A consumer garden brand wants a robotic lawn mower to sell under its own name. A contract maker, a plastics moulder that also assembles, will build it. The buyers are householders with sloping, planted gardens who refuse to bury a boundary wire. They want to set the cutting height from a phone, carry the mower up a step with one hand, hose it clean and leave it out in the rain all season. It must find its own way, slow down for people and pets, notice a touch at the front, and stop at once from a large key on top.

It has to work with the brand's present dock. The dock has two contacts 100 mm apart, 139 mm above the ground, with an infrared beacon midway between them at 143 mm. It charges at 7.5 A. The brand's edge trimmer plugs in on the left and draws up to 4 A at the same 21.6 V nominal.

Each of the maker's moulds fills through one gate, and assembly is by hand with power screwdrivers.

| Need | Target or limit |
|---|---|
| Yearly volume | 60,000 |
| Length × width × height | at most 780 × 610 × 340 mm |
| Mass, ready to mow | at most 22 kg |
| Cutting width | at least 210 mm |
| Cutting height | 25 to 60 mm |
| Uncut strip along one side | at most 120 mm |
| Slope, straight up | 45% |
| Speed | at least 0.9 m/s |
| Running time | 3.3 h at an average of 65 W |
| Push that a front touch needs | at most 50 N |
| Hand leaning on the body above a wheel | 100 N |
| Blade stop after the stop key | within 2 s |
| Sealing | IP66 |
| Safety | IEC 60335-2-107 |

The designer's answer:

**What the slope asks**

I start with the slope, because it decides the drive and the balance. I budget 19.8 kg, or 194 N. On 45% the weight pulls back with 194 × 0.41 = 80 N. Rolling on grass, at an assumed 0.08 of the load, adds 14 N. On a wheel of 123 mm radius that is 94 × 0.123 = 11.6 N m, or 5.8 N m for each of two driven wheels.

A steered axle would need to shuffle back and forth in every corner. Two driven rear wheels turn the mower on the spot, and casters carry the nose. One central caster would do, but at the centre of mass the supporting base would then reach only 175 mm to each side. Two casters, 237 mm apart, make that 207 mm.

For the drive I compare a small geared motor with a direct hub motor. The geared one is lighter, but its teeth take every knock from a root or kerb. The hub motor has no teeth, and its 2 kg sits in the driven wheel itself. A stator 130 mm across and 20 mm long needs 13 kPa of shear in the air gap for 7 N m; whether it stays cool enough without a fan must be tested. I rate each wheel at 7 N m, with 14 N m peak, and at 466 degrees per second, which is 1.0 m/s. The price is that there is no parking brake: shorted windings only slow the mower, so when stopped on a slope it creeps. It could roll onto a child, so each driven wheel needs a parking brake that a spring applies once the windings have slowed it, good for at least 89 × 0.123 / 2 = 5.5 N m, since with the brakes the mower may reach 22 kg and the slope's pull 89 N. Its mass and the current that holds it open have to be worked out, and the tyres' grip has to be tested facing downhill, where the rear wheels carry only about 99 N and so need a grip of 80 / 99 = 0.8. Grass seldom gives that, so the casters need brakes too, which bring it down to 80 / 177 = 0.45.

**Keeping the nose down**

I estimate the centre of mass at 107 mm ahead of the axle and 150 mm up, to be confirmed by weighing. On the slope, 194 × (0.107 × 0.91 − 0.150 × 0.41) leaves 7.0 N m to hold the nose down, and rolling drag takes 1.7 of it. Full rated torque pushes 20 N harder than a steady climb needs, which at 150 mm height costs another 3.0 N m. The nose stays down.

The 1.5 kg battery could go behind the axle. That would move the centre of mass back by 1.5 × 162 / 19.8 = 12 mm and leave nothing in hand. So the pack goes 100 mm ahead of the axle, and the three motor drivers stand behind it. Peak torque would still rear the mower, so the controller has to limit acceleration by the slope.

**Wheel, axle and caster**

Each wheel runs on two 6002 bearings over a fixed C45 axle, 15 mm across with an 8 mm bore for the 5 mm motor lead. The lead ends in a 13 mm plug, so bearings and seal pass over it. The axles lie in a vee in an extruded aluminium beam, under stamped steel clamps. At three times the static load, 213 N acts 108 mm outside the clamp. On the flatted section (about 265 mm³) that gives 87 MPa, which C45 carries easily.

The motor shells and covers are die-cast A380, with the shell's rotor and bearing seats bored in one chucking. A moulded rim carries a lugged TPU tyre.

The caster arm is one 8 mm S355 rod, bent three times, on one side of its wheel. Facing downhill each caster carries about 39 N. Three times that at a 51 mm lever gives about 120 MPa. The arm is only blackened and would rust in a season of rain, so it needs a zinc coating. The stem can drop 8 mm when the mower is lifted, which takes its magnet away from a Hall sensor.

**Where the disc goes**

The wheel caps reach 275 mm from the middle. A centred disc with blade tips at 118.5 mm would leave 157 mm uncut on both sides. I move the disc 50 mm to the right, and that side leaves 107 mm.

A solid bar would cut the same 237 mm but meets a stone with all its inertia. I use a 200 mm moulded disc with six pivoting blades of 0.6 mm hardened 420 steel. At 2,800 rpm a 2.5 g blade pulls on its screw with only 22 N, and it swings back when it hits something. On the open side, runners reach 11 mm below the blades to keep toes out, and ramps let them ride over humps.

For height I could tilt or raise the whole mower, but that would move the cameras and the dock contacts. Instead only the cutting unit moves, with its motor in a cup on two 8 mm rods. The second rod stands in slotted sockets, so it follows the bushes' real spacing. A Tr8 × 2 screw drives the cup through 50 mm. The gear motor gives 0.6 N m and turns the screw twice as fast, so the screw gets 0.3 N m. At about 30% efficiency that lifts 280 N, and I rate it at 200 N. The screw's lead angle of about 5 degrees holds by friction, so the lift needs no brake. A phone can reach it through the vision computer's Bluetooth or Wi-Fi; the app isn't shown yet.

**One dry box**

Six boards could each have a sealed case. One dry tub with one lid has fewer seals, and it is also the chassis. Both are glass-filled polypropylene, 3 mm thick. A silicone ring between them is squeezed from 4.5 to 3.5 mm by 18 screws. A bellows with five folds closes the opening round the moving cup, a lip seal closes the disc's shaft, and a membrane vent evens out the pressure.

At 60,000 a year all the plastics are injection moulded. Most of the outer skin is ASA for the sun; the display housing is PC-ABS and the bumper polypropylene. The body shell is 3.6 mm thick to help it fill from its one gate, but from hoop to nose the flow runs about 750 mm, 208 times the wall, so filling has to be worked out before the mould is cut. Its rear hoop is the carrying handle, and a deep lip under the top cover leads the load to the shell's posts.

**Finding the way, and noticing a touch**

Cameras alone lose their place on a plain lawn, and satellites alone can't see a hedgehog. I use both: a 90 mm antenna high under the top cover, a front camera with a time-of-flight sensor, and a camera on each side.

The bumper slides back 10 mm against two springs of 1.35 N/mm, preloaded by 5 mm. It needs 13.5 N to start and 40.5 N at the end. The springs absorb 0.27 J, which stops the mower only from about 0.16 m/s. The cameras therefore have to slow it first; whether they see people and pets in time is to be tested. The bumper moves only backward, so it doesn't sense a push square on its side.

The stop key opens two normally closed loops. One cuts the motors' supply and the other makes the drivers short the windings. A broken core or a loose plug does the same.

**Power, leads, assembly and service**

Running 3.3 h at 65 W takes 215 Wh, so I buy a 21.6 V, 10 Ah pack. Each brushless motor has its own driver. The nose, the body and the sounder plug into six sealed sockets on the lid, and the leads inside have slack for lifting it.

The tub is fitted first with axle beam, wheels and casters. Then come the lift, boards, lid, battery, nose, bumper, tail and body; guard and disc go on last. The lead screw's bearings are pressed on by their inner rings before the deck enters the tub, while both ends of the screw can still be supported. The battery has its own hatch below, with eight screws, but the disc and guard must come off first. I accept that for a part changed every few years.

**Check against the brief**

- Volume: the processes suit 60,000 a year; tooling is not costed.
- Size: met, 698 × 550 × 307 mm over bumper, tail and wheel caps.
- Mass: not shown yet. The 19.8 kg budget leaves 2.2 kg for the wheel brakes, the stiffer lip and a larger pack, whose mass has to be worked out.
- Cutting width: met, 237 mm. Cutting height: met, 20 to 70 mm. Uncut strip: met on the right, 107 mm.
- Speed: met, 1.0 m/s.
- Slope: torque suffices, though at 22 kg a steady climb takes 6.4 of the rated 7 N m, and at rated torque the nose keeps about 2.3 N m in hand, which rests on my estimate of the centre of mass; the tyres need a grip of about 0.5 on grass to climb, and about 0.8 to stand braked facing downhill, or 0.45 with braked casters. To be tested.
- Running time: at an average of 65 W the pack's 216 Wh leaves only about 1 Wh over, which ageing soon takes. A larger pack has to be worked out, and the current that holds the wheel brakes open has to fit within the 65 W. The disc alone can draw about 130 W in heavy grass. To be tested.
- Front touch: 40.5 N at full travel by the springs; friction under an off-centre push is to be tested.
- Hand above a wheel: to be tested; the fender's margin is thin, and its ribs must be deepened if it fails.
- Carrying: not met yet. I estimate 23 MPa in the hoop's lip, just over the 22 MPa I allow for a lasting load, though carrying lasts minutes. A jerk on a step can double that to 46 MPa, about where ASA yields, and drop the mower on a foot. The lip must be stiffened to bear that jerk with a margin at 22 kg, where the present lip would see 51 MPa; its section has to be worked out and then tested, and it will add some mass.
- Safety: not met yet, because without wheel brakes a stopped mower creeps down a slope. IEC 60335-2-107 is to be tested once they are fitted.
- Blade stop and IP66: to be tested.
- Dock: met, contacts 100 mm apart at 139 mm and receiver at 143 mm. The charge socket's 12 A covers the 7.5 A; the heat in contacts and pack is to be tested. Trimmer: met, with a 5 A fused socket on the left.

Three more weak spots remain. The moulded seats of the lift's bearings may come out slightly loose, so shoulders keep the rings in. The polypropylene bumper may creep under its springs, so the sag of their shelf has to be worked out. The nose frame hangs on the lid by two screws, and that joint has to be tested.

Open points, which the model below doesn't show yet:
- Wheel brakes, on the casters too: no release without them.
- Zinc on the caster arms.
- Larger battery pack.
- Phone app.
- Stiffer hoop: no release without it.

design.py (build123d, millimetres) builds the pieces and their assembly, and ends with product, the parts list, where each made piece names the folder of its shop programs. Its other words: bodies: what moves as one, the first standing still; joins: how the copies of a body hold; joints: a tree, each at 0 in the pose drawn; lifted: off the floor for this move; stops: copies that meet at the end of a range; couples: gears, screws, belts and cables; rolls: how it runs on the floor; springs: their two ends; cables: drawn only; order: each copy with the way it comes from, and how far; show: about six seconds of the product at work; slack: loose by nature, but captive; along: threaded on before the wire is fixed; bends: pressed aside as the other moves; yearly: how many are made in a year; spec: the ratings, loads, sizes and flows of such a product; turn: leaves its place by turning; drives: what moves each axis; tools: tool points with their payload; unit: two parts of one bought reducer or screw. Part 1 of 4:

FILE: design.py
"""Robotic lawn mower: two hub-motor wheels, two casters, one six-blade disc on a powered lift.

x points to the mower's left, y to its tail, z up; the origin lies on the ground under the rear axle.
"""

import math
from functools import cache

from build123d import *


# ---------------------------------------------------------------- mouldings and screws
SKIN = 2.5  # wall of the outer panels
WALL = 3  # wall of the chassis
SHELL_WALL = 3.6  # thick enough to fill from one gate
DRAFT = 1  # degrees
SEAM = 0.5  # gap between two panels
LEAD_IN = 0.4
LARGE = dict(boss=9.5, pilot=3.3, clear=4.6, well=10)  # thread-forming screws
SMALL = dict(boss=6.5, pilot=2.3, clear=3.2, well=7.5)

# ---------------------------------------------------------------- axes
AXLE_Z = 123
TYRE_IN, TYRE_OUT = 212.5, 267.5
CASTER_X, CASTER_Y, CASTER_R, TRAIL = 118.5, -428, 50, 30
DISC_X, DISC_Y = -50, -215  # the disc runs toward the ribbed side
CUT_TOP, LIFT_STROKE, CUT_WIDTH = 70, 50, 237
BUMPER_TRAVEL, STOP_SWING = 10, 3.2  # mm and degrees

# ---------------------------------------------------------------- outer skin
HEIGHT, CREST_Y, CROWN_R = 307, 50, 2000  # the back is highest at CREST_Y and crowned across
BACK_FALL, BACK_EASE = 3.9e-4, 3.2e-7  # its fall toward the nose, by the square and the cube of the distance
SILL = 140  # lower edge of the shell
RIM_DROP = 3  # the top cover lies on the shell's rim
# The shell's stations from nose to tail: foot x, y; crease x, y, z; top edge x, y; inner edge of the rim x, y; depth of the lip
# Under the top cover the lip is a beam that carries the hoop's load past the side openings
SHELL_NOSE = [(140, -503, 143, -490, 186, 152, -440, 133, -421, 5), (162, -487, 163, -474, 189, 168, -421, 145, -405, 5)]
SHELL_LEFT = [(188, -464, 186, -453, 193, 174, -406, 149, -394, 5), (213, -435, 208, -427, 197, 176, -391, 150, -382, 5),
              (229, -404, 224, -399, 202, 177, -374, 151, -368, 5), (237, -365, 231, -363, 210, 177, -349, 151, -347, 5),
              (240, -305, 233, -305, 222, 176, -300, 150, -300, 12), (241, -230, 232, -230, 236, 174, -230, 148, -230, 25),
              (238, -152, 226, -152, 247, 170, -152, 144, -155, 32), (223, -94, 212, -97, 260, 163, -91, 138, -96, 33),
              (199, -30, 189, -34, 273, 149, -33, 128, -40, 34)]
SHELL_RIGHT = [(188, -464, 186, -453, 193, 181, -405, 159, -389, 5), (213, -435, 208, -427, 198, 194, -387, 172, -372, 5),
               (229, -404, 224, -398, 206, 208, -368, 186, -354, 5), (237, -365, 232, -362, 221, 222, -343, 197, -334, 5),
               (239, -305, 232, -305, 238, 228, -300, 202, -300, 10), (239, -230, 231, -230, 246, 221, -228, 196, -232, 20),
               (238, -152, 227, -152, 249, 199, -148, 175, -157, 28), (223, -94, 213, -97, 262, 176, -88, 153, -97, 32),
               (199, -30, 189, -34, 273, 152, -30, 131, -39, 34)]
SHELL_HOOP = [(165, 37, 155, 31, 280, 124, 27, 108, 17, 38), (133, 74, 126, 65, 281, 101, 53, 90, 37, 42), (80, 98, 76, 88, 282, 61, 70, 56, 51, 42)]
SHELL_TAIL = (0, 106, 0, 96, 282, 0, 77, 0, 57, 42)
ARCH = [(-138, SILL), (-128, 170), (-110, 201), (-82, 226), (-39, 244), (20, 253), (70, 257), (125, 260)]  # y, z
NOSE_SEAM = [(161, 110), (162, 189), (171, 260)]  # x, z
SEAM_END_Y = -409
SIDE_NOTCH = (-308, -175, 236)  # behind the side panel: y, y, z
PORT, PORT_R = (-232, -158, 184), 6  # the accessory port's cover: y, y, inner x; its inner corners
PORT_SLOT = (-222, -166, 149, 158)  # y, y, z, z
SIDE_WINDOW = [(-49, -17), (15, -17), (15, 17), (-49, 9)]  # y, z from the camera
SHELL_POSTS = [(192, -345, 224), (-208, -340, 238), (176, -45, 262), (-176, -45, 262)]  # x, y, z of the seat
PORT_POSTS, PORT_PEG = [(200, -219, 242), (200, -171, 242)], (6.3, 8)  # the cover lifts off two pegs in rubber grommets
PEG_GROMMET = (9, 6, 12)  # hole, bore, lips
COVER_SCREWS = [(163, -365), (161, -240), (154, -120), (-178, -384), (-182, -150)]
COVER_BOSS = 12
TRAY_FRONT, TRAY_FLOOR, TRAY_WALL = -2, 264, 2.2  # the well inside the hoop, for the hand
TRAY_SCREWS, HAND_HOLE = [(70, 14), (-70, 14)], (104, 6)  # fingers pass the floor and grip under the hoop: width, front edge
COVER_FRONT = [(0, -501), (57, -499), (95, -488), (123, -469), (150, -442), (168, -420)]
COVER_BACK = [(173, -392), (174, -330), (171, -236), (165, -156), (156, -90), (142, -42), (125, -16), (98, -1), (55, 7), (0, 9), (-55, 6), (-98, -3),
              (-125, -20), (-143, -46), (-165, -92), (-188, -150), (-215, -230), (-227, -300), (-223, -338), (-204, -372)]
KEYS_X = 16  # middle of the recess and of the keys
RECESS_Y, RECESS_Z, RECESS_SLOPE = -128, 285.5, 5.8  # rear edge of the recess's floor, and its slope in degrees
RECESS_FLOOR = [(42, 0), (58, -20), (68, -300)]  # half outline
RECESS_MOUTH = [(60, 32), (76, -14), (84, -300)]
RECESS_DEPTH = 15
STOP_Y, STOP_SIZE, STOP_TOP, STOP_EDGE = -180, (68, 36), 291, 3
KEY_Y, KEY_PITCH, KEY_SIZE, KEY_TOP = -228, 26, (18, 14), 279.5
# The nose panel's stations from the middle outward: x; y of the foot; y, z of the soft crease, the crease and the smile; depth of the shelf
NOSE = [(0, -538, -534, 157, -523, 179, -497, 190, 7), (50, -537, -533, 158, -521, 179, -495, 190, 7), (90, -530, -525, 160, -513, 181, -486, 193, 8),
        (120, -518, -511, 164, -502, 184, -472, 201, 11), (145, -503, -494, 168, -488, 187, -454, 213, 16), (163, -489, -479, 171, -474, 189, -439, 225, 20),
        (178, -476, -466, 174, -461, 191, -425, 237, 22)]
NOSE_FOOT = 120.5
SLOT_Z, SLOT_MOUTH, SLOT_THROAT, SLOT_Y = 139, (134, 30), (72, 23), -508  # the charging slot
BAR_HALF, BAR_HEIGHT = 156, 9  # the light bar
WINDOW_Z, WINDOW_SIZE, WINDOW_Y = 210, (94, 29), -494.5
LENSES_X, LENS_Z, RANGER_X = (-15, 7), 212, 23
DISPLAY = (-36, -322, -161, 22)  # inner x, front y, rear y, corner radius
DISPLAY_AT, DISPLAY_RISE, DISPLAY_BEND = (-228, -170, 294.5), (0.052, 0.117), (-82, -0.12)  # a point of its face, slopes in x and y, the bend's x and slope
KNURL_PITCH, KNURL_HEIGHT = 4.5, 4  # the ribbed band round the display's foot
DISPLAY_EDGE, PANEL_SEAM, PANEL_FIELD = 3, 9, (158, 194)  # the rounded edge; the seam, so far under it; the sunk field under the camera: z, z
RING_INSET, RING_LEAD = (5, 8.5), (-136, -315.3)  # the status light, from the display's edge; the hole for its lead
PANEL_X, PANEL_LEAN = -242.5, 3.5  # the side panel at the sill
DISPLAY_RIM_SCREWS, DISPLAY_SCREWS = [(-204, -210), (-215, -298)], [(-66, -185), (-66, -298)]
MATRIX_AT, MATRIX_SIZE = (-136, -242), (108, 122)
BUMPER_PLAN = [(0, -555), (60, -553), (106, -546), (145, -530), (187, -498), (225, -454), (246, -413), (255, -370), (258, -320), (258, -230), (258, -120)]
BUMPER_END, BUMPER_FOOT, BUMPER_TOP, BUMPER_NOTCH = -139, 70, 139, 119
BUMPER_BEVEL, BUMPER_FLANGE, BUMPER_LEAN = (12, 10), 30, 3.5
NOTCH, NOTCH_Y, NOTCH_FLARE = [(149, BUMPER_NOTCH), (158, 124), (162, BUMPER_TOP + 1)], -484, 22  # x, z at that y; degrees
FLUTES, FLUTE_Y, FLUTE_PITCH, FLUTE_WIDTH, FLUTE_DEPTH = 6, -172, 29.5, 21, 5.5
BUMPER_PINS = [(207, -195), (197, -385)]
BUMPER_SLOTS = {-1: 10, 1: 13}  # the right pair guides; the left pair lets the bumper shrink and swell
BUMPER_LIP, BUMPER_LIP_Z = 26, 104  # stiffens the flange, so far inside the outline
SPRING_X, SPRING_Z, SPRING_Y = 82, 117.5, -516
BUMP_X, BUMP_MAGNET_Y, BUMP_MAGNET_Z, BUMP_MAGNET = 58, -514, 108, (4, 12, 3)
TAIL_Y, TAIL_HALF, TAIL_FOOT, TAIL_TOP, TAIL_R, TAIL_BEVEL = 143, 184, 80, 230, 56, (38, 21)
TAIL_FIELDS = (140, 176, 150, 194)  # sunk fields on the rear corners: x, x, z, z
FENDER_Y, FENDER_R, FENDER_WALL, FENDER_RIM, FENDER_BEVEL = 25, 1000, 3, 7, 3
FENDER_SECTION = [(90, 240), (120, 240), (150, 240.5), (172, 245.5), (198, 260), (228, 267), (252, 264), (270, 256)]  # x, z
FENDER_PLAN = [(265, -74), (265, 119), (204, 114), (190, 82), (94, 80), (94, 16), (190, 14), (211, -69)]
FENDER_SCREWS = [(x, y) for x in (107, 133) for y in (26, 70)]
FENDER_RIBS, FENDER_KEEL = (39.5, 48, 56.5), [(99, 238), (106, 217), (168, 217), (212, 252), (246, 263)]  # y; their lower edge as x, z

# ---------------------------------------------------------------- chassis, all
TUB, TUB_R, TUB_DRAFT = (-143, 143, -458, 116), 25, 1.5  # inside, at the rim
RIM_Z, FLANGE_Z, FLANGE_WIDTH, SEAL_GROOVE = 172, 168.5, 20.5, (3, 8)
WELL_Z, FLOOR_Z, STEP_Y = 80, 126, -45  # undersides of the well under axle and drivers, and of the floor over the deck
WING = [(150, -412), (205, -405), (219, -370), (221, -152), (190, -122), (190, -32), (150, -20)]
WING_RIBS = (-365, -285, -240, -140, -64)
LID_SCREWS = [(157, y) for y in (-395, -310, -220, -110, -10, 80)] + [(40, -472), (120, -472), (55, 130)]
LID_PROFILE = [(-480, 190), (-335, 190), (-305, 246), (-106, 246), (-88, 212), (140, 212)]  # y, z
SLEEVE_R, SLEEVE_TOP, SLEEVE_HOLE = 63.5, 138, 84
BATTERY_AT, BATTERY_SIZE, BATTERY_HEIGHT, BATTERY_PLUG_X = (0, -100), (160, 68), 70, -55  # ahead of the axle, where it holds the nose down on a slope
HATCH_SIZE, HATCH_R, HATCH_COLLAR = (208, 104), 14, 7
HATCH_HOLES = [(x, k * y) for x, y in ((95, 23), (35, 45)) for k in (1, -1)]
GASKET, GASKET_SHEET, GASKET_WINDOW, GASKET_R, GASKET_HOLE = 2, 3, (164, 72), 5, 7.4  # squeezed, and as cut
BEAM_HALF, BEAM_WIDTH, BEAM_Z, BEAM_TOP = 135, 44, 105, 121
BEAM_SCREWS = [(x, y) for x in (-70, 0, 70) for y in (-15, 15)]
CLAMP_X, CLAMP_SIZE, CLAMP_THICK, CLAMP_R = 112, (40, 44), 5, 4
CLAMP_HOLE, CLAMP_HOLES = 5.5, [(x, y) for x in (-12, 12) for y in (-14, 14)]
GROMMET_HOLE, GROMMET_BORE, GLAND_HOLE, GLAND_WAYS = 20, 14, 26, 6.5
SIDE_GLAND, ANTENNA_GLAND, WING_HOLE = (-262, 146), (100, -60), (178, 12)  # y, z; x, y; x and size of the hole for a camera's lead
# The cable in each of a grommet's four ways, 0 where it stays shut. A way is 0.5 under its cable, and is drawn as stretched
GLANDS = {"Right grommet": (0, 0, 3, 0), "Left grommet": (4, 0, 3, 0), "Antenna grommet": (0, 0, 0, 3)}
# M12 panel sockets on the lid's front deck, each keyed differently: x, coding
LID_SOCKETS = {"Lamp socket": (-131, "A, 3 pins, 4 A"), "Key socket": (-107, "A, 12 pins, 1.5 A"), "Sounder socket": (-83, "A, 4 pins, 4 A"),
               "Charge socket": (-44, "T, 4 pins, 12 A"), "Sensor socket": (58, "A, 5 pins, 4 A"), "Camera socket": (104, "X, 8 pins, 0.5 A")}
LID_SOCKET_Y, LID_SOCKET_SPAN = -372, (-9, 10)
VENT_AT, SOUNDER_AT, TRACKER_AT, SOCKET_AT = (-100, -60), (0, -385), (105, -200), (182, -195)
SOUNDER_EARS, SOUNDER_SEAT, SOCKET_THREAD = [(22.5, 0), (-22.5, 0)], 8, 16
PROBE_D, PROBE_LENGTH, EYE_LENGTH = 6, 17, 9.5  # the sealed switches and the dock's receiver, under their collars
ANTENNA_AT, ANTENNA_D, ANTENNA_Z, PEDESTAL_FOOT, PEDESTAL_LEGS = (0, -52), 90, 268, 222, 28
CAMERA_Y, CAMERA_Z, CAMERA_X, CAMERA_SCREWS = -251, {1: 191, -1: 214}, {1: 208.5, -1: 212.5}, 12  # the side cameras' seats
FRAME_Y, FRAME_FOOT, FRAME_LUGS, LUG_Z = -484, 104, [(62, -446), (-62, -446)], 201
STRUTS_X, STRUT_Z, STRUT_Y = (-80, -16, 16, 80), (126, 136), -460.1
NOSE_SEAT_Y, NOSE_SCREWS, BEZEL_SCREWS = -514, [(55, 167), (-55, 167)], [(56, 218), (-56, 218)]
DOCK_SCREWS, DOCK_EYE, BUMP_Z = [(28, SLOT_Z), (-28, SLOT_Z)], (0, 143), 112
CONTACT_X, CONTACT_Y, CONTACT_THICK, CONTACT_TAIL, CONTACT_EYE = 50, -491, 1.5, 9.6, (3, 16)  # the eye is tapped M3 for a ring terminal
HEAD_SCREWS = [(42, LENS_Z), (-42, LENS_Z)]

# ---------------------------------------------------------------- boards, all
BOARD, BOARD_Z = 1.6, 141
MAIN_AT, MAIN_SIZE = (-48, -348), (170, 104)
MAIN_HOLES = [(x, y) for x in (-80, 0, 80) for y in (-34, 34)]
MAIN_PLUGS = dict(battery=(-72, 46), right=(-50, 46), disc=(-28, 46), left=(14, 46), lift=(44, 46), home=(66, 46), vision=(78, 0),
                  lamp=(-62, -46), keys=(-38, -46), sounder=(-14, -46), sensors=(12, -46), charge=(44, -46), accessory=(68, -46))
DRIVERS_AT, DRIVER_Z, DRIVER_SIZE = [(-95, 62), (0, 62), (95, 62)], 105, (84, 66)  # right wheel, disc, left wheel
DRIVER_HOLES, DRIVER_PLUGS = [(x, y) for x in (-37, 37) for y in (-28, 28)], dict(supply=(0, -26), motor=(0, 26))
SENSOR_AT, SENSOR_SIZE, SENSOR_Z = (0, CASTER_Y), (204, 22), 166
SENSOR_HOLES, SENSOR_PLUGS = [(-72, 0), (0, 0), (72, 0)], dict(main=(-18, 0), nose=(36, 4))
KEY_BOARD_AT, KEY_BOARD_SIZE, KEY_BOARD_Z = (KEYS_X, -203), (78, 72), 253
KEY_BOARD_HOLES, KEY_PLUGS, SWITCH_HEIGHT = [(x, y) for x in (-34, 34) for y in (-31, 31)], dict(main=(-27, -5), display=(-27, 14)), 5
VISION_AT, VISION_SIZE, VISION_HOLES = (92, -348), (86, 100), [(x, y) for x in (-38, 38) for y in (-45, 45)]
VISION_PLUGS = dict(main=(-34, 0), front=(35, -28), right=(-10, 42), left=(6, 42), antenna=(22, 42))
SINK_SIZE, SINK_HEIGHT, SINK_FINS = (56, 72), 18, 11

# ---------------------------------------------------------------- keys, from the middle of the key board
KEY_ROOM, KEY_FLOOR, KEY_RIM, KEY_FLANGE = (82, 76), 250, 261.5, (106, 100)  # the sealed box round the board
MAT_SEAL, MAT_SQUEEZE, MAT_WEB, KEY_FRAME_Z, KEY_FRAME_TOP = 2, 0.4, 0.8, 263.5, 266  # the keypad is the box's roof and its seal
KEY_BOX_SCREWS, KEY_FRAME_SCREWS = [(x, y) for x in (-48, 48) for y in (-21, 29)], [(0, -45), (0, 45)]
KEY_NOTCH, KEY_LEADS, KEY_LEAD_Z = (-11, 19, 252.5), dict(main=4, display=3), 257  # y, y, z of the grommet's notch; the cables in it
KEYPAD_Z, STOP_FLANGE_Z, STOP_SEAT_Z, BUTTON_D = 268, 273, 285, 4.5
STOP_SPRINGS, STOP_SWITCHES = [(-23, 17), (23, 17)], [(-8, 17), (8, 17)]
HINGE_Y, HINGE_Z, HINGE_PIN, HINGE_ARMS, HINGE_FORKS = 67, 274.5, (3, 70), 27, 31.5  # the stop key swings on a pin behind it
HINGE_SCREWS = [(-45, 63), (45, 63)]

# ---------------------------------------------------------------- drive wheel; z runs outward from the motor's split face
MOTOR_X = 214
AXLE_D, AXLE_BORE, AXLE_END, AXLE_FLAT, AXLE_COLLAR = 15, 8, -128, 6, 20
HUB_BEARING, BEARINGS_Z = (15, 32, 9), (-1, 32)  # 6002
HUB_SEAL, SEAL_Z = (15, 26, 7), -11  # DIN 3760
DRUM_R, MOTOR_FLANGE_R, MOTOR_FLANGE, MOTOR_BOLTS_R, MOTOR_LENGTH = 73, 88, 8, 83, 45
STATOR_R, STATOR_BORE_R, STACK, ROTOR_Z = 65, 35, (12, 32), (11, 33)
LEAD_SLOT = (9, 20, 7)  # z, z, width
CARRIER_SEAT, CARRIER_WEB = 17, 21  # the carrier is pressed on up to the shoulder of the collar
AXLE_KEY, KEY_DEPTHS, AXLE_KEY_Z = (5, 10), (3, 2.3), 26.5  # DIN 6885 A: clocks the carrier and takes the motor's torque
KEYWAY, HUB_KEYWAY = 4.97, 5.04  # P9 and D10
STATOR_TAB = (3, 1)  # in the bore of the stack: clocks the stator
WHEEL_PLUG = (13, 18)  # slim enough for bearing, seal and grommet to pass over it
RIM_R, TREAD_R, CAP_R, CAP_RISE, LUGS = 108.5, 112.5, 101.5, 7.5, 20
TYRE_STRETCH = 2.3  # its bore is moulded 2% under the rim, and is drawn so
CAP_POCKET = [(-3, 87), (30, 81), (38, 21), (0, 31)]
CAP_FACET = [(-12, 110), (-11, 64), (-80, 70), (-80, 110)]
CAP_SCREWS_R, CAP_SEAT_Z = 94, 41
LIP_R, LIP_TOP, LIP_FOOT = 99, 3, 5  # the tyre's lip lies between cap and rim, so far under its face

# ---------------------------------------------------------------- caster; its origin is on the ground under the stem
ROD_D, ROD_BEND, ARM_X, ARM_Z, STEM_TOP, ROD_END = 8, 12, -41, 104, 165, 24.5
CASTER_HALF, CASTER_BEARING, CASTER_BEARING_Z, TREAD_GROOVES = 26, (8, 22, 7), 6, 36  # 608
COLLAR, COLLAR_BORE, SPACER, ARM_THREADS = (12, 6), 8.1, (12, 1.5), (12.5, 11)
CASTER_RINGS = (23, 32)  # grooves in the wheel's side
HOUSING_TOP, CASTER_DROP, DOME_TOP, STEM_MAGNET = 146, 8, 175, (15, 3)  # the magnet stands level with its sensor until the caster drops
BUSH_CORE, BUSH_SEAT = 8.6, 10  # cored, then reamed H7 in line for both bushes
HOUSING_SCREWS = [(-13, 20), (13, 20)]

# ---------------------------------------------------------------- deck and lift, from the disc's axis
CUP_D, CUP_Z, CARRIER_Z = 74, 102, 198
CARRIER_COLLAR, CARRIER_RIB = 77.5, (12, 2.4)  # the cup's wall goes on above the carrier, as high as the ribs; their height and thickness
CARRIER_RIBS = [((5, 37), (72, 41)), ((28, 22), (70, 33)), ((72, 32), (63, 0))]  # to each bush's sleeve: two from the collar, one from the other sleeve
GUIDES, GUIDE_SPAN, ROD_SOCKET, ROD_FLOAT = [(74, -36), (74, 36)], (192, 221), 8.1, 1
LEAD_AT, LEAD, LIFT_BEARING = (78, 0), 2, (6, 19, 6)  # Tr8 x 2 in two 626 bearings, on k5 journals
LIFT_SEAT = 18.98  # a light push fit: the outer rings come to their seats already on the screw
MODULE, WHEEL_TEETH, PINION_TEETH, GEAR_Z, GEAR_WIDTH = 1, 48, 24, 229, 8
GEARMOTOR_AT = (LEAD_AT[0] + MODULE * (WHEEL_TEETH + PINION_TEETH) / 2, 0)
BRIDGE_Z, BRIDGE_LEGS, HOME_AT = 222, [(78, -58), (78, 58), (132, -40), (132, 40)], (58, 18)  # two legs stand in line with the lead screw
BRIDGE_PLAN, BRIDGE_RIM, BRIDGE_RIBS = [(48, 28), (66, 69), (92, 69), (144, 52)], 10, [(62.5, 8), (94, 15)]  # half outline; x and depth
BELLOWS_FOLDS, BELLOWS_R, BELLOWS_SCREWS, BELLOWS_HOLE = 5, (40.5, 50), (56.5, 8, 22.5), 5.2
RING_THICK, RING_COLLAR = 4.5, (5, 2.2)  # the collars keep the ring's face off the 2 mm flange
RING_BEAD = (52.4, 1.5, 0.7)  # squeezes the flange by a quarter, inside the screws: radius, width, height
CUFF_Z, CUFF_WALL, CLAMP_BAND = 92.5, 2.2, (93.8, 6, 0.6)  # the bellows' foot on the cup's skirt; z, width and thickness of its clamp
CUTTER_D, CUTTER_LENGTH, CUTTER_SCREWS = 63, 70, 19
CUTTER_SEAL, CUTTER_PILOT = (8, 22, 7), 2  # DIN 3760; one bore, reamed H8, centres both the seal and the motor's pilot
GUARD_R, GUARD_Z, GUARD_SCREWS, GUARD_RIBS = 127, 89, 28, (-80, 0, 80)
TOE_X, TOE_HALF, TOE_DROP, TOE_RAMP, RUNNERS = -159, 116, 11, 26, (-146.5, -137)  # the toe guard along the blades' open side
DISC_R, DISC_Z, HUB_Z, HUB_SCREWS, HUB_FLANGE, HUB_TOP, SET_SCREW_Z = 100, 71.4, 79, 16, (44, 5), 94, 89
BLADES, BLADE_SIZE, BLADE_THICK, BLADE_BEVEL = 6, (35, 18), 0.6, 20
BLADE_PIVOT, BLADE_EYE, BLADE_SOCKET, INSERT_HOLE = 91, 6, (2.5, 1.8), 5  # the slim M4 heat-set insert takes a hole of d + 1

# ---------------------------------------------------------------- crimp ring terminal M3, as sold
RING_TERMINAL_HOLE = 3.2  # hole in the ring
RING_TERMINAL_B = 5.7  # ring's outer diameter
RING_TERMINAL_T = 0.75  # ring thickness
RING_TERMINAL_F = 5  # from the stud's axis to the sleeve
RING_TERMINAL_H = 10  # sleeve length
RING_TERMINAL_BARREL = 3.3  # barrel's outer diameter; its bore is BARREL - 2 T
RING_TERMINAL_BARRELL = 4.8  # barrel length
RING_TERMINAL_SLEEVE = 4.3  # sleeve diameter before crimping

# ---------------------------------------------------------------- springs
BUMPER_SPRING = dict(outer=9, wire=0.9, active_coils=8, free_length=37, fitted_length=FRAME_Y - SPRING_Y)
STOP_SPRING = dict(outer=7.5, wire=0.6, active_coils=7, free_length=24, fitted_length=STOP_SEAT_Z - KEY_FRAME_TOP)


# ================================================================ shapes that many pieces use
def slope(degrees):
    return math.tan(math.radians(degrees))


def polar(radius, count, first=0):
    return [(radius * math.cos(math.radians(first + 360 * k / count)), radius * math.sin(math.radians(first + 360 * k / count))) for k in range(count)]


def both(points):
    """The points and their mirror images in x."""
    return [(side * p[0], *p[1:]) for side in (1, -1) for p in points]


def shifted(points, by):
    return [(p[0] + by[0], p[1] + by[1]) for p in points]


def across(half):
    """A whole line from its left half, which starts in the middle."""
    return [(-p[0], *p[1:]) for p in half[:0:-1]] + list(half)


def block(x0, x1, y0, y1, z0, z1):
    return Solid.make_box(abs(x1 - x0), abs(y1 - y0), abs(z1 - z0), Plane((min(x0, x1), min(y0, y1), min(z0, z1))))


def pin(d, z0, z1, at=(0, 0)):
    return Solid.make_cylinder(d / 2, abs(z1 - z0), Plane((at[0], at[1], min(z0, z1))))


def boss(d, root, tip, at=(0, 0), draft=DRAFT):
    """A drafted round, d across at its tip."""
    radii = (d / 2 + abs(tip - root) * slope(draft), d / 2)
    return Solid.make_cone(*radii[:: 1 if tip > root else -1], abs(tip - root), Plane((at[0], at[1], min(root, tip))))


def pilot(screw, mouth, floor, at):
    """The cored hole of a thread-forming screw."""
    return boss(screw["pilot"] - abs(floor - mouth) * slope(0.5), mouth, floor, at, 0.5)


def pins(d, z0, z1, places):
    return [pin(d, z0, z1, at) for at in places]


def bosses(d, root, tip, places, draft=DRAFT):
    return [boss(d, root, tip, at, draft) for at in places]


def pilots(screw, mouth, floor, places):
    return [pilot(screw, mouth, floor, at) for at in places]


def outline(points, r=0.0, plane=Plane.XY):
    with BuildSketch() as sketch:
        turn = sum(a[0] * b[1] - a[1] * b[0] for a, b in zip(points, [*points[1:], points[0]]))
        Polygon(*(points if turn > 0 else points[::-1]), align=None)
        if r:
            fillet(sketch.vertices(), r)
    return plane * sketch.face()


def oblong(x0, x1, y0, y1, grow=0.0):
    return [(min(x0, x1) - grow, min(y0, y1) - grow), (max(x0, x1) + grow, min(y0, y1) - grow), (max(x0, x1) + grow, max(y0, y1) + grow),
            (min(x0, x1) - grow, max(y0, y1) + grow)]


def around(at, size, grow=0.0):
    return at[0] - size[0] / 2 - grow, at[0] + size[0] / 2 + grow, at[1] - size[1] / 2 - grow, at[1] + size[1] / 2 + grow


def ruled(*faces):
    return Solid.make_loft([face.outer_wire() for face in faces], ruled=True)


def pad(x0, x1, y0, y1, root, tip, r=0.0, draft=DRAFT):
    """A drafted block with rounded corners, of the given size at its tip."""
    grow = abs(tip - root) * slope(draft)
    return ruled(outline(oblong(x0, x1, y0, y1, grow), r and r + grow, Plane.XY.offset(root)), outline(oblong(x0, x1, y0, y1), r, Plane.XY.offset(tip)))


def rib(a, b, root, tip, thick=1.8):
    length, angle = math.dist(a, b), math.degrees(math.atan2(b[1] - a[1], b[0] - a[0]))
    return Pos(a[0], a[1]) * Rot(Z=angle) * pad(0, length, -thick / 2, thick / 2, root, tip, draft=0.6)


def prism(face, way):
    return Solid.extrude(face, Vector(way))


def along_x(points, x0, x1, r=0.0):
    """A prism of a (y, z) outline."""
    return prism(outline(points, r, Plane.YZ.offset(x0)), (x1 - x0, 0, 0))


def along_y(points, y0, y1, r=0.0):
    """A prism of an (x, z) outline."""
    return prism(outline(points, r, Plane.XZ.offset(-y0)), (0, y1 - y0, 0))


def along_z(points, z0, z1, r=0.0):
    return prism(outline(points, r, Plane.XY.offset(z0)), (0, 0, z1 - z0))


def turned(profile, r=0.0):
    """An (r, z) outline turned about z."""
    return Solid.revolve(outline(profile, r, Plane.XZ), 360, Axis.Z)


def facing_y(shape):
    """Takes a shape drawn as (x, z, -y) into the mower's frame: what pointed up points to the nose."""
    return Rot(X=90) * shape


def pin_y(d, y0, y1, at):
    return facing_y(pin(d, -y0, -y1, at))


def boss_y(d, root, tip, at, draft=DRAFT):
    return facing_y(boss(d, -root, -tip, at, draft))


def pilot_y(screw, mouth, floor, at):
    return facing_y(pilot(screw, -mouth, -floor, at))


def pin_x(d, x0, x1, at):
    return Plane.YZ * pin(d, x0, x1, at)


def closed(curve, corners):
    """The face that a spline through curve and straight lines on through corners enclose."""
    ends = [curve[-1], *corners, curve[0]]
    return Face(Wire([Edge.make_spline([Vector(p) for p in curve]), *(Edge.make_line(a, b) for a, b in zip(ends, ends[1:]))]))


def faired(lines, steps=3):
    """Feature lines through the same stations, with more points on each."""
    marks = [0.0]
    for k in range(1, len(lines[0])):
        marks.append(marks[-1] + sum(math.dist(line[k - 1], line[k]) for line in lines) / len(lines))
    fine = [a + (b - a) * i / steps for a, b in zip(marks, marks[1:]) for i in range(steps)] + marks[-1:]
    curves = [Edge.make_spline([Vector(p) for p in line], parameters=marks).geom_adaptor() for line in lines]
    return [[Vector(curve.Value(u)) for u in fine] for curve in curves], fine


def sunk(lines, depth):
    """The feature lines, moved square to their bands into the body."""
    last, moved = len(lines[0]) - 1, []
    for i, line in enumerate(lines):
        moved.append([])
        for k, point in enumerate(line):
            run = line[min(k + 1, last)] - line[max(k - 1, 0)]
            normals = [(lines[j + 1][k] - lines[j][k]).cross(run).normalized() for j in (i - 1, i) if 0 <= j < len(lines) - 1]
            moved[-1].append(point + (normals[0] + normals[-1]) * (depth / (1 + normals[0].dot(normals[-1]))))
    return moved


def walled(curves):
    """The solid inside a ring of curves: those of its outside, then those of its inside on the way back."""
    faces = [Face.make_surface_from_curves(a, b) for a, b in zip(curves, curves[1:] + curves[:1])]
    for end in (0, 1):
        rungs = [Edge.make_line(curves[k] @ end, curves[-1 - k] @ end) for k in range(len(curves) // 2)]
        faces += [Face.make_surface_from_curves(a, b) for a, b in zip(rungs, rungs[1:])]
    return Solid(Shell(faces)).fix()


def panel(lines, marks, wall, behind=0.0):
    """A wall of even thickness behind the bands that join one feature line to the next."""
    return walled([Edge.make_spline(line, parameters=marks) for line in sunk(lines, behind) + sunk(lines, behind + wall)[::-1]])


# ================================================================ outer skin
def back(x, y):
    """Height of the mower's back."""
    run = CREST_Y - y
    return HEIGHT - BACK_FALL * run**2 + BACK_EASE * run**3 - x * x / (2 * CROWN_R)


@cache
def under_back(drop):
    """All that lies more than drop under the back."""
    sections = []
    for y in range(-540, 141, 85):
        left, top, right = (Vector(x, y, back(x, y) - drop) for x in (270, 0, -270))
        feet = [right, Vector(right.X, y, 100), Vector(left.X, y, 100), left]
        sections.append(Wire([Edge.make_three_point_arc(left, top, right), *(Edge.make_line(a, b) for a, b in zip(feet, feet[1:]))]))
    return Solid.make_loft(sections)


@cache
def shell_lines():
    """Foot, crease, top edge, inner edge of the rim, and lip."""
    left, right = SHELL_NOSE + SHELL_LEFT + SHELL_HOOP, SHELL_NOSE + SHELL_RIGHT + SHELL_HOOP
    rows = [(1, s) for s in left] + [(1, SHELL_TAIL)] + [(-1, s) for s in right[::-1]]
    (foot, crease, edge, rim), marks = faired([[(k * s[0], s[1], SILL - 10) for k, s in rows], [(k * s[2], s[3], s[4]) for k, s in rows],
                                               [(k * s[5], s[6], 0) for k, s in rows], [(k * s[7], s[8], s[9]) for k, s in rows]])
    lip = []
    for k, (outer, inner) in enumerate(zip(edge, rim)):
        drop, depth = RIM_DROP * min(max((60 - outer.Y) / 50, 0), 1), max(inner.Z, 5)
        inward = Vector(inner.X - outer.X, inner.Y - outer.Y).normalized()
        edge[k], rim[k] = (Vector(p.X, p.Y, back(p.X, p.Y) - drop) for p in (outer, inner))
        lip.append(rim[k] + inward * depth * slope(6) - Vector(0, 0, depth))
    return [foot, crease, edge, rim, lip], marks


@cache
def shell_wall():
    arch = prism(closed([(-300, *p) for p in ARCH], [(-300, 125, 100), (-300, -600, 100), (-300, -600, SILL)]), (600, 0, 0))
    with BuildPart() as part:
        add(panel(*shell_lines(), SHELL_WALL))
        add(arch, mode=Mode.SUBTRACT)
        add(nose_opening(0, SEAM_END_Y), mode=Mode.SUBTRACT)
    return part.part


def nose_opening(gap, end):
    half = [(x - gap, z) for x, z in NOSE_SEAM]
    return along_y(half + [(-x, z) for x, z in half[::-1]], -600, end)


def port_opening(gap):
    front, rear, inner = PORT
    return pad(inner + gap, 260, front + gap, rear - gap, SILL - 5, 290, PORT_R - gap, 0.8)


def shoulder_height(x, y):
    """Where the shell's wall has its middle, over a point of the plan."""
    hits = sorted(point.Z for point, _ in shell_wall().solid().find_intersection_points(Axis((x, y, 0), (0, 0, 1))))
    return (hits[-1] + hits[-2]) / 2


def rooted(feature, at, height):
    """A feature that hangs under a sloping wall, cut off along the wall's middle."""
    centre, *near = (Vector(at[0] + dx, at[1] + dy, height(at[0] + dx, at[1] + dy)) for dx, dy in ((0, 0), (2, 0), (0, 2)))
    return feature.split(Plane(centre, z_dir=(near[0] - centre).cross(near[1] - centre)), Keep.BOTTOM)


def shell_boss(at):
    return rooted(boss(LARGE["boss"], at[2] + 40, at[2], at), at, shoulder_height)


def cover_seat(at):
    return round(back(*at) - RIM_DROP - COVER_BOSS)


@cache
def shell_blank():
    front, rear, top = SIDE_NOTCH
    wells = COVER_SCREWS + DISPLAY_RIM_SCREWS
    with BuildPart() as part:
        add(shell_wall())
        add(port_opening(0), mode=Mode.SUBTRACT)
        add(along_x([(front - 3, SILL - 5), (rear + 3, SILL - 5), (rear, top), (front, top)], -260, -215), mode=Mode.SUBTRACT)
        add([shell_boss(at) for at in SHELL_POSTS])
        add([rooted(boss(12.5, HEIGHT, cover_seat(at) - SKIN, at), at, lambda x, y: back(x, y) - RIM_DROP - SKIN / 2)
             for at in wells])  # wells for the top cover's bosses
        add([boss(SMALL["well"] + 0.5, HEIGHT, cover_seat(at), at) for at in wells], mode=Mode.SUBTRACT)
        add([pin(SMALL["clear"], cover_seat(at) - 5, cover_seat(at) + 1, at) for at in wells], mode=Mode.SUBTRACT)
        add([pilot(LARGE, at[2], shoulder_height(*at[:2]) - 1, at) for at in SHELL_POSTS], mode=Mode.SUBTRACT)
    return part.part


def side_window(side):
    return along_x(shifted(SIDE_WINDOW, (CAMERA_Y, CAMERA_Z[side])), side * 226, side * 330, 2.5)


def make_shell():
    with BuildPart() as part:
        add(shell_blank())
        add(side_window(1), mode=Mode.SUBTRACT)
    return part.part


def port_slot():
    return along_x(oblong(*PORT_SLOT), 228, 330, 2)


@cache
def port_cover_blank():
    peg, length = PORT_PEG
    with BuildPart() as part:
        add(shell_wall())
        add(port_opening(SEAM), mode=Mode.INTERSECT)
        add([rooted(boss(8.5, z + 40, z + 2, (x, y)), (x, y), shoulder_height) for x, y, z in PORT_POSTS])
        add([boss(peg, z + 2, z + 2 - length, (x, y)) for x, y, z in PORT_POSTS])
        add([pilot(LARGE, z + 2 - length, shoulder_height(x, y) - 1, (x, y)) for x, y, z in PORT_POSTS], mode=Mode.SUBTRACT)
    return part.part


def make_port_cover():
    with BuildPart() as part:
        add(port_cover_blank())
        add(port_slot(), mode=Mode.SUBTRACT)
    return part.part


def tray_body(wall):
    """The well that the hoop's lip leaves or, with wall, the room inside the tray."""
    (*_, rim, lip), marks = shell_lines()
    rows = [(top, foot, mark) for top, foot, mark in zip(rim, lip, marks) if top.Y > -120]

    def level(z):
        points = [top + (foot - top) * ((top.Z - z) / (top.Z - foot.Z)) + Vector(foot.X - top.X, foot.Y - top.Y).normalized() * (wall + 0.3) for top, foot, _ in rows]
        return Face(Wire([Edge.make_spline(points, parameters=[row[2] for row in rows]), Edge.make_line(points[-1], points[0])]))

    floor = TRAY_FLOOR - TRAY_WALL + wall
    return ruled(level(floor), level(HEIGHT + 2)) & pad(-200, 200, TRAY_FRONT + wall, 100, HEIGHT + 5, TRAY_FLOOR - 5)


def make_hoop_tray():
    with BuildPart() as part:
        add(tray_body(0))
        add(under_back(RIM_DROP), mode=Mode.INTERSECT)
        add(bosses(14.5, TRAY_FLOOR - 1, TAIL_TOP, TRAY_SCREWS))
        add(tray_body(TRAY_WALL), mode=Mode.SUBTRACT)
        add(bosses(LARGE["well"], TRAY_FLOOR + 1, TAIL_TOP + WALL, TRAY_SCREWS), mode=Mode.SUBTRACT)
        add(tray_body(TRAY_WALL + 1).moved(Pos(Z=-6)) & along_z(oblong(-HAND_HOLE[0] / 2, HAND_HOLE[0] / 2, HAND_HOLE[1], 100), 250, 270, 8), mode=Mode.SUBTRACT)
        with Locations(*TRAY_SCREWS):
            Hole(LARGE["clear"] / 2, HEIGHT)
    return part.part


@cache
def recess(grow):
    """The hollow round the keys; with grow, the bulge that it makes under the cover."""
    floor = Plane((KEYS_X, RECESS_Y, RECESS_Z)).rotated((RECESS_SLOPE, 0, 0))
    wide = lambda half, rear: [(x + grow, y + rear * (y > -100)) for x, y in half]
    whole = lambda half: half + [(-x, y) for x, y in half[::-1]]
    return ruled(outline(whole(wide(RECESS_FLOOR, grow * 0.4)), 8 + grow, floor.offset(-grow)),
                 outline(whole(wide(RECESS_MOUTH, grow * 0.4)), 8 + grow, floor.offset(RECESS_DEPTH - grow)),
                 outline(whole(wide(RECESS_MOUTH, grow * 0.4)), 8 + grow, floor.offset(RECESS_DEPTH + 10)))


@cache
def under_cover(drop):
    return under_back(drop) - recess(drop)


def key_places():
    return [(KEYS_X + k * KEY_PITCH, KEY_Y) for k in (-1, 0, 1)]


def on_keys(points):
    return shifted(points, KEY_BOARD_AT)

def make_top_cover():
    front = [Vector(p) for p in across(COVER_FRONT)]
    plan = Face(Wire([Edge.make_spline(front), Edge.make_spline([front[-1], *map(Vector, COVER_BACK), front[0]])]))
    stop, mounts = (KEYS_X, STOP_Y), on_keys(KEY_BOX_SCREWS + HINGE_SCREWS)
    with BuildPart() as part:
        add(prism(Pos(Z=200) * plan, (0, 0, 120)))
        add(under_cover(0), mode=Mode.INTERSECT)
        hung = [boss(SMALL["boss"], HEIGHT, cover_seat(at), at, 0.6) for at in COVER_SCREWS]
        hung += bosses(SMALL["boss"], HEIGHT, KEY_FRAME_TOP, mounts, 0.6)
        hung += [rib((x, y - 4), (x, y + 4), 290, HINGE_Z + HINGE_PIN[0] / 2 + 0.05) for x, y in on_keys(both([(HINGE_FORKS, HINGE_Y)]))]
        hung += [boss(12.5, HEIGHT, cover_seat(at) - SKIN, at) for at in DISPLAY_SCREWS]
        hung += [pad(*around(stop, STOP_SIZE, 2.4), 290, STOP_FLANGE_Z, 9), *(pad(*around(at, KEY_SIZE, 2.2), 290, KEYPAD_Z, 6) for at in key_places())]
        add(under_cover(SKIN).cut(*hung), mode=Mode.SUBTRACT)  # bosses and key guides
        add(pad(*around(stop, STOP_SIZE, 0.4), 300, STOP_FLANGE_Z - 1, 7.4, 0.6), mode=Mode.SUBTRACT)
        add([pad(*around(at, KEY_SIZE, 0.4), 290, KEYPAD_Z - 1, 4.4, 0.6) for at in key_places()], mode=Mode.SUBTRACT)
        add(along_z(oblong(*around(MATRIX_AT, MATRIX_SIZE, 3)), 250, 300, 6), mode=Mode.SUBTRACT)  # under the display
        add([pilot(SMALL, cover_seat(at), back(*at) - SKIN, at) for at in COVER_SCREWS], mode=Mode.SUBTRACT)
        add([pilot(SMALL, KEY_FRAME_TOP, RECESS_Z + (at[1] - RECESS_Y) * slope(RECESS_SLOPE) - SKIN, at) for at in mounts], mode=Mode.SUBTRACT)
        add([pad(*around((KEYS_X + x, STOP_Y + STOP_SIZE[1] / 2), (6, 9)), STOP_FLANGE_Z - 1, HINGE_Z + 4.1) for x in (-HINGE_ARMS, HINGE_ARMS)], mode=Mode.SUBTRACT)
        add([boss(SMALL["well"] + 0.5, HEIGHT, cover_seat(at), at) for at in DISPLAY_SCREWS] + pins(9, 240, HEIGHT, DISPLAY_RIM_SCREWS), mode=Mode.SUBTRACT)
        add(pins(SMALL["clear"], 240, HEIGHT, DISPLAY_SCREWS), mode=Mode.SUBTRACT)
    return part.part


def display_face(drop):
    """The plane of the display's face, drop under it."""
    x, y, z = DISPLAY_AT
    mid_x, mid_y = MATRIX_AT
    height = z + DISPLAY_RISE[0] * (mid_x - x) + DISPLAY_RISE[1] * (mid_y - y) - drop
    return Plane((mid_x, mid_y, height), x_dir=(1, 0, DISPLAY_RISE[0]), z_dir=(-DISPLAY_RISE[0], -DISPLAY_RISE[1], 1))


@cache
def under_display(drop):
    x, y, z = DISPLAY_AT
    bend_x, fall = DISPLAY_BEND
    ridge = z - drop + DISPLAY_RISE[0] * (bend_x - x)
    section = [(-260, 100), (0, 100), (0, ridge - fall * bend_x), (bend_x, ridge), (-260, ridge + DISPLAY_RISE[0] * (-260 - bend_x))]
    return prism(outline(section, 0, Plane((0, y + 40, 40 * DISPLAY_RISE[1]), x_dir=(1, 0, 0), z_dir=(0, -1, 0))), (0, -220, -220 * DISPLAY_RISE[1]))


def display_plan(inset, z, draft=0.0):
    """The display housing's outline at a height; the side panel leans in."""
    inner, front, rear, radius = DISPLAY
    grow = (290 - z) * slope(draft) - inset
    outer = PANEL_X + inset + ((z if draft else 285) - SILL) * slope(PANEL_LEAN)
    with BuildSketch() as sketch:
        Polygon(*oblong(outer, inner + grow, front - grow, rear + grow), align=None)
        fillet(sketch.vertices().group_by(Axis.X)[-1], radius + grow)
        fillet(sketch.vertices().group_by(Axis.X)[0], max(3.5 - inset, 1))
    return Pos(Z=z) * sketch.face()


def display_column(inset, draft=0.0):
    return ruled(display_plan(inset, SILL + 1, draft), display_plan(inset, 320, draft)) if draft else prism(display_plan(inset, 250), (0, 0, 70))


def display_ring(outer, inner, top, foot):
    """A band round the display's face, between two insets and two depths."""
    return ((display_column(outer) - display_column(inner)) & under_display(top)) - under_display(foot)


def knurl():
    """Small ribs round the display's foot, along its front and round the corner."""
    foot = display_plan(0, 280, 0.6).outer_wire()
    count = round(foot.length / KNURL_PITCH)
    spots = [p for p in foot.positions([k / count for k in range(count)]) if p.X > DISPLAY_AT[0] + 8 and p.Y < DISPLAY[1] + DISPLAY[3]]
    return [boss(2, back(p.X, p.Y) - 6, back(p.X, p.Y) + KNURL_HEIGHT, (p.X, p.Y), 2) for p in spots]


@cache
def display_housing_blank():
    lean = lambda z: PANEL_X + SKIN + 0.3 + (z - SILL) * slope(PANEL_LEAN)
    inboard = along_y([(lean(100), 100), (0, 100), (0, 320), (lean(320), 320)], -340, -140)
    gusset = along_y([(-240, 247), (-230, 250), (-203, 284), (-203, 300), (-240, 300)], -170, -150)
    screws = DISPLAY_SCREWS + DISPLAY_RIM_SCREWS
    with BuildPart() as part:
        add(display_column(0, 0.6))
        add(under_display(0), mode=Mode.INTERSECT)
        fillet([edge for edge in part.edges() if edge.bounding_box().min.Z > 250 and abs(edge.center().X - DISPLAY_BEND[0]) > 0.1], DISPLAY_EDGE)
        add(knurl())
        add(display_column(SKIN, 0.6) & under_display(4.6), mode=Mode.SUBTRACT)
        add((under_cover(-0.2) & inboard) - gusset, mode=Mode.SUBTRACT)
        add([boss(SMALL["boss"], 310, cover_seat(at), at, 0.6) & under_display(3.5) for at in screws])
        add(display_column(RING_INSET[0] - 0.2) - under_display(2.1), mode=Mode.SUBTRACT)
        add(display_ring(RING_INSET[0] + 0.1, RING_INSET[1] - 0.1, 1, 3.2), mode=Mode.SUBTRACT)  # the status light's channel
        add(pin(3, 270, 320, RING_LEAD), mode=Mode.SUBTRACT)
        add(along_z(oblong(*around(MATRIX_AT, MATRIX_SIZE, -5)), 270, 320, 3), mode=Mode.SUBTRACT)
        add([boss(3.4, 310, cover_seat(at) + 9, at, 0.5) for at in screws], mode=Mode.SUBTRACT)
        add([pilot(SMALL, cover_seat(at), cover_seat(at) + 9.5, at) for at in screws], mode=Mode.SUBTRACT)
    return part.part


def side_panel_face():
    """The camera's window, the sunk field under it, and the seam under the display's edge."""
    floor = Plane((PANEL_X + 0.6, 0, SILL), x_dir=(0, 1, 0), z_dir=(1, 0, -slope(PANEL_LEAN)))
    (front, _), (rear, _) = SIDE_WINDOW[:2]
    field = oblong(CAMERA_Y + front, CAMERA_Y + rear, PANEL_FIELD[0] - SILL, PANEL_FIELD[1] - SILL)
    ends = [(y, DISPLAY_AT[2] + DISPLAY_RISE[1] * (y - DISPLAY_AT[1]) - PANEL_SEAM - SILL) for y in (DISPLAY[1] + 4, DISPLAY[2] - 4)]
    seam = ends + [(y, z + 1.2) for y, z in ends[::-1]]
    return [side_window(-1), prism(outline(field, 2.5, floor), (-90, 0, 0)), prism(outline(seam, 0, floor), (-90, 0, 0))]


def make_display_housing():
    with BuildPart() as part:
        add(display_housing_blank())
        add(side_panel_face(), mode=Mode.SUBTRACT)
    return part.part


def make_display_lens():
    with BuildPart() as part:
        add(display_column(RING_INSET[1] + 0.2))
        add(under_display(0), mode=Mode.INTERSECT)
        add(under_display(2.05), mode=Mode.SUBTRACT)
    return part.part


def make_light_guide():
    with BuildPart() as part:
        add(display_ring(*RING_INSET, 0, 2.05))
    return part.part


def make_status_light():
    with BuildPart() as part:
        add(display_ring(RING_INSET[0] + 0.3, RING_INSET[1] - 0.3, 2.15, 3.15))
    return part.part


def funnel(grow):
    """The charging slot's funnel, which runs on out through the nose."""
    mouth_y = NOSE[0][1] + 2
    ring = lambda size, y, r: outline(oblong(*around((0, SLOT_Z), size, grow)), r + grow, Plane.XZ.offset(-y))
    return ruled(ring(SLOT_THROAT, SLOT_Y + grow, 4), ring(SLOT_MOUTH, mouth_y, 11), ring((SLOT_MOUTH[0] + 1, SLOT_MOUTH[1] + 1), mouth_y - 12, 11.5))


def nose_lines():
    rows = across(NOSE)
    return faired([[(s[0], s[1], NOSE_FOOT - 10) for s in rows], [(s[0], *s[2:4]) for s in rows], [(s[0], *s[4:6]) for s in rows], [(s[0], *s[6:8]) for s in rows],
                   [(s[0], s[6] + s[8], s[7] + s[8] * slope(2)) for s in rows]])


def make_nose_panel():
    lines, marks = nose_lines()
    corner = [(x - 1, z + 1.5) for x, z in NOTCH[:2]] + [(NOTCH[2][0] - 1.5, NOTCH[2][1]), (175, SILL + 2), (175, 260)]
    behind = ruled(*(closed([(s[0], s[k] + 1.3, z) for s in across(NOSE)], [(178, -400, z), (-178, -400, z)]) for k, z in ((1, NOSE_FOOT - 10), (2, 159))))
    with BuildPart() as part:
        add(panel(lines, marks, SKIN))
        add(funnel(SKIN) & behind)
        add([boss_y(SMALL["boss"], -535, NOSE_SEAT_Y, at) & along_x([(-531.3, 158), (-519.3, 179), (-500, 179), (-500, 158)], -70, 70)
             for at in NOSE_SCREWS])
        add(nose_opening(SEAM, -400), mode=Mode.INTERSECT)
        add(along_y(corner + [(-x, z) for x, z in corner[::-1]], -600, -400), mode=Mode.INTERSECT)
        add(funnel(0), mode=Mode.SUBTRACT)
        add([block(side * (SLOT_THROAT[0] / 2 + 1), side * 64, -545, -495, SLOT_Z - 3, SLOT_Z + 3) for side in (1, -1)], mode=Mode.SUBTRACT)
        add([pin_y(SMALL["clear"], SLOT_Y - 1, SLOT_Y + 5, at) for at in DOCK_SCREWS] + [pin_y(8, SLOT_Y - 1, SLOT_Y + 5, DOCK_EYE)], mode=Mode.SUBTRACT)
        add([pilot_y(SMALL, NOSE_SEAT_Y, NOSE_SEAT_Y - 9, at) for at in NOSE_SCREWS], mode=Mode.SUBTRACT)
    return part.part


def brow_lines(rows):
    """Lines under the top cover's front edge; rows give how far each stands forward and lies under the back."""
    plan = across(COVER_FRONT + [(180, -405)])
    return faired([[(x, y - ahead * (1 + (x / 180) ** 2 / 2), back(x, y) - below) for x, y in plan] for ahead, below in rows])


def brow(rows, wall, behind=0.0):
    return panel(*brow_lines(rows), wall, behind)


def behind_brow(rows, depth):
    """The room that reaches back from inside the brow's wall."""
    lines, marks = brow_lines(rows)
    front = [Edge.make_spline([p + Vector(0, 1.2) for p in line], parameters=marks) for line in lines]
    return walled(front + [Pos(Y=depth) * curve for curve in front[::-1]])


def above(line, rise):
    """All above a line across the nose; its underside rises toward the tail by so many degrees."""
    front = [(x, -600, z - (y + 600) * slope(rise)) for x, y, z in line]
    return prism(closed(front, [(front[-1][0], -600, 290), (front[0][0], -600, 290)]), (0, 210, 210 * slope(rise)))


def above_brow(below, half=0):
    """All above a line that follows the top cover's front edge; with half, only between the light bar's ends."""
    whole = above([(x, y, back(x, y) - below) for x, y in across(COVER_FRONT + [(180, -405)])], 1)
    return whole & ruled(outline([(-half - 2, -600), (half + 2, -600), (half - 0.5, -390), (0.5 - half, -390)], 0, Plane.XY.offset(200)),
                         outline([(-half - 1, -600), (half + 1, -600), (half - 1.5, -390), (1.5 - half, -390)], 0, Plane.XY.offset(300))) if half else whole


def make_bezel():
    smile = [(s[0], s[6] + s[8], s[7] + s[8] * slope(2) + 0.4) for s in across(NOSE)]
    rows, window = [(-5, 62), (0.5, 18), (4, 14.5), (-1, 0)], lambda grow, floor: facing_y(pad(*around((0, WINDOW_Z), WINDOW_SIZE, grow), 510, -floor, 3 + grow))
    with BuildPart() as part:
        add(brow(rows, SKIN))
        add(window(2, WINDOW_Y + 2) & behind_brow(rows, 14))
        add([boss_y(SMALL["boss"], -497.5, FRAME_Y, at) for at in BEZEL_SCREWS])
        add(above(smile, 1), mode=Mode.INTERSECT)
        add(nose_opening(3 * SEAM, -400), mode=Mode.INTERSECT)
        add(above_brow(RIM_DROP + 0.4), mode=Mode.SUBTRACT)
        add(above_brow(RIM_DROP + BAR_HEIGHT + 0.52, BAR_HALF + 0.3), mode=Mode.SUBTRACT)
        add(window(0, WINDOW_Y), mode=Mode.SUBTRACT)
        add([pin_y(13, -500, -485, (x, LENS_Z)) for x in LENSES_X] + [along_y(oblong(*around((RANGER_X, LENS_Z), (8, 14))), -500, -485, 1)], mode=Mode.SUBTRACT)
        add([pilot_y(SMALL, FRAME_Y, FRAME_Y - 9, at) for at in BEZEL_SCREWS], mode=Mode.SUBTRACT)
    return part.part


def make_light_bar():
    with BuildPart() as part:
        add(brow([(4.6, 16), (-1, 0)], 3.5))
        add(above_brow(RIM_DROP + BAR_HEIGHT + 0.4, BAR_HALF), mode=Mode.INTERSECT)
        add(above_brow(RIM_DROP + 0.4), mode=Mode.SUBTRACT)
    return part.part


def make_led_strip():
    with BuildPart() as part:
        add(brow([(4.6, 16), (-1, 0)], 1.5, 3.55))
        add(above_brow(RIM_DROP + BAR_HEIGHT, BAR_HALF - 6), mode=Mode.INTERSECT)
        add(above_brow(RIM_DROP + 1), mode=Mode.SUBTRACT)
    return part.part


def bumper_ring(inset, z):
    (line,), marks = faired([[(x, y, z) for x, y in across(BUMPER_PLAN)]], 2)
    ways = [(line[min(k + 1, len(line) - 1)] - line[max(k - 1, 0)]).normalized() for k in range(len(line))]
    points = [p + Vector(-way.Y, way.X) * inset for p, way in zip(line, ways)]
    return Face(Wire([Edge.make_spline(points, parameters=marks), Edge.make_line(points[-1], points[0])]))


def bumper_body(wall):
    """The bumper's outer body or, with wall, the room inside it."""
    wide, high = BUMPER_BEVEL
    inset = lambda z: wall + (z - BUMPER_FOOT) * slope(BUMPER_LEAN)
    knee, top, low, foot = BUMPER_TOP - high - 0.4 * wall, BUMPER_TOP - wall, BUMPER_NOTCH - wall, BUMPER_FOOT - bool(wall)
    body = ruled(bumper_ring(inset(foot), foot), bumper_ring(inset(knee), knee), bumper_ring(inset(knee) + wide - 0.6 * wall, top))
    lowered = ruled(bumper_ring(inset(low) - wide / 2, low - 1.3 * high), bumper_ring(inset(low) + wide, low))
    half = [(NOTCH[0][0] + wall - 6, low - 1.2 * high), (NOTCH[0][0] + 10 + wall, low - 0.6 * high), (NOTCH[2][0] + wall, low + 4), (NOTCH[2][0] + wall + 3, 150)]
    flared = lambda y: outline([(side * (x + (NOTCH_Y - y) * slope(NOTCH_FLARE)), z) for side in (1, -1) for x, z in half[::side]], 0, Plane.XZ.offset(-y))
    notch = ruled(flared(-600), flared(-460)) - lowered
    flute = lambda y, z: outline([(-BUMPER_PLAN[-1][0] + inset(z) + dx, y + dy) for dx, dy in
                                  ((-2, -FLUTE_WIDTH / 2 - 3), (FLUTE_DEPTH, -2 - wall / 3), (FLUTE_DEPTH, 2 + wall / 3), (-2, FLUTE_WIDTH / 2 + 3))], 0,
                                 Plane.XY.offset(z))
    return body.cut(notch, *(ruled(flute(FLUTE_Y - k * FLUTE_PITCH, 60), flute(FLUTE_Y - k * FLUTE_PITCH, 145)) for k in range(FLUTES)))


def make_bumper():
    low, magnets = BUMPER_NOTCH - WALL, both([(BUMP_X, BUMP_MAGNET_Y)])
    lip = ruled(bumper_ring(BUMPER_LIP - 0.8, BUMPER_LIP_Z),
                bumper_ring(BUMPER_LIP - 1.2, 140)) - ruled(bumper_ring(BUMPER_LIP + 0.8, BUMPER_LIP_Z - 1), bumper_ring(BUMPER_LIP + 1.2, 141))
    seat_line = [(-17, 12), (-17, 0), (-3, 0), (-2.5, 8), (2.5, 8), (3, 0), (7, 0), (7, -24)]  # from a spring's seat
    half = shifted(seat_line, (SPRING_X, SPRING_Y))
    shelf = along_z(half + [(-x, y) for x, y in half[::-1]], 100, 150)
    lugs = [along_z([(side * (x - 13), y - 24), (side * 240, y - 32), (side * 240, y + 22), (side * (x - 13), y + 14)], 100, 150, 5) for side in (1, -1)
            for x, y in BUMPER_PINS]
    with BuildPart() as part:
        add(bumper_body(0))
        add(pad(-300, 300, BUMPER_END, 0, 150, BUMPER_FOOT - 1, draft=0.8), mode=Mode.SUBTRACT)
        add(bumper_body(WALL) - pad(-300, 300, BUMPER_END - WALL - 1.2, -100, 60, 140, draft=-0.8) - lip, mode=Mode.SUBTRACT)
        add(ruled(bumper_ring(BUMPER_FLANGE + 1.2, 60), bumper_ring(BUMPER_FLANGE, 150)).cut(*lugs, shelf),
            mode=Mode.SUBTRACT)  # lugs, and the shelf that seats the springs
        add([along_z(oblong(*around((side * x, y - BUMPER_TRAVEL / 2), (width, 9.4 + BUMPER_TRAVEL))), 130, 150, 4.5) for side, width in BUMPER_SLOTS.items()
             for x, y in BUMPER_PINS], mode=Mode.SUBTRACT)
        add(bosses(SMALL["boss"], low + 1, BUMP_MAGNET_Z, magnets))
        add(pilots(SMALL, BUMP_MAGNET_Z, low, magnets), mode=Mode.SUBTRACT)
    return part.part


def tail_body(wall):
    ring = lambda inset, z: outline(oblong(-TAIL_HALF, TAIL_HALF, -120, TAIL_Y, -inset), TAIL_R - inset, Plane.XY.offset(z))
    wide, high = TAIL_BEVEL
    knee = TAIL_TOP - high - 0.6 * wall
    inset = wall + (knee - TAIL_FOOT) * slope(1.2)
    return ruled(ring(wall, TAIL_FOOT - bool(wall)), ring(inset, knee), ring(inset + wide - 0.7 * wall, TAIL_TOP - wall))
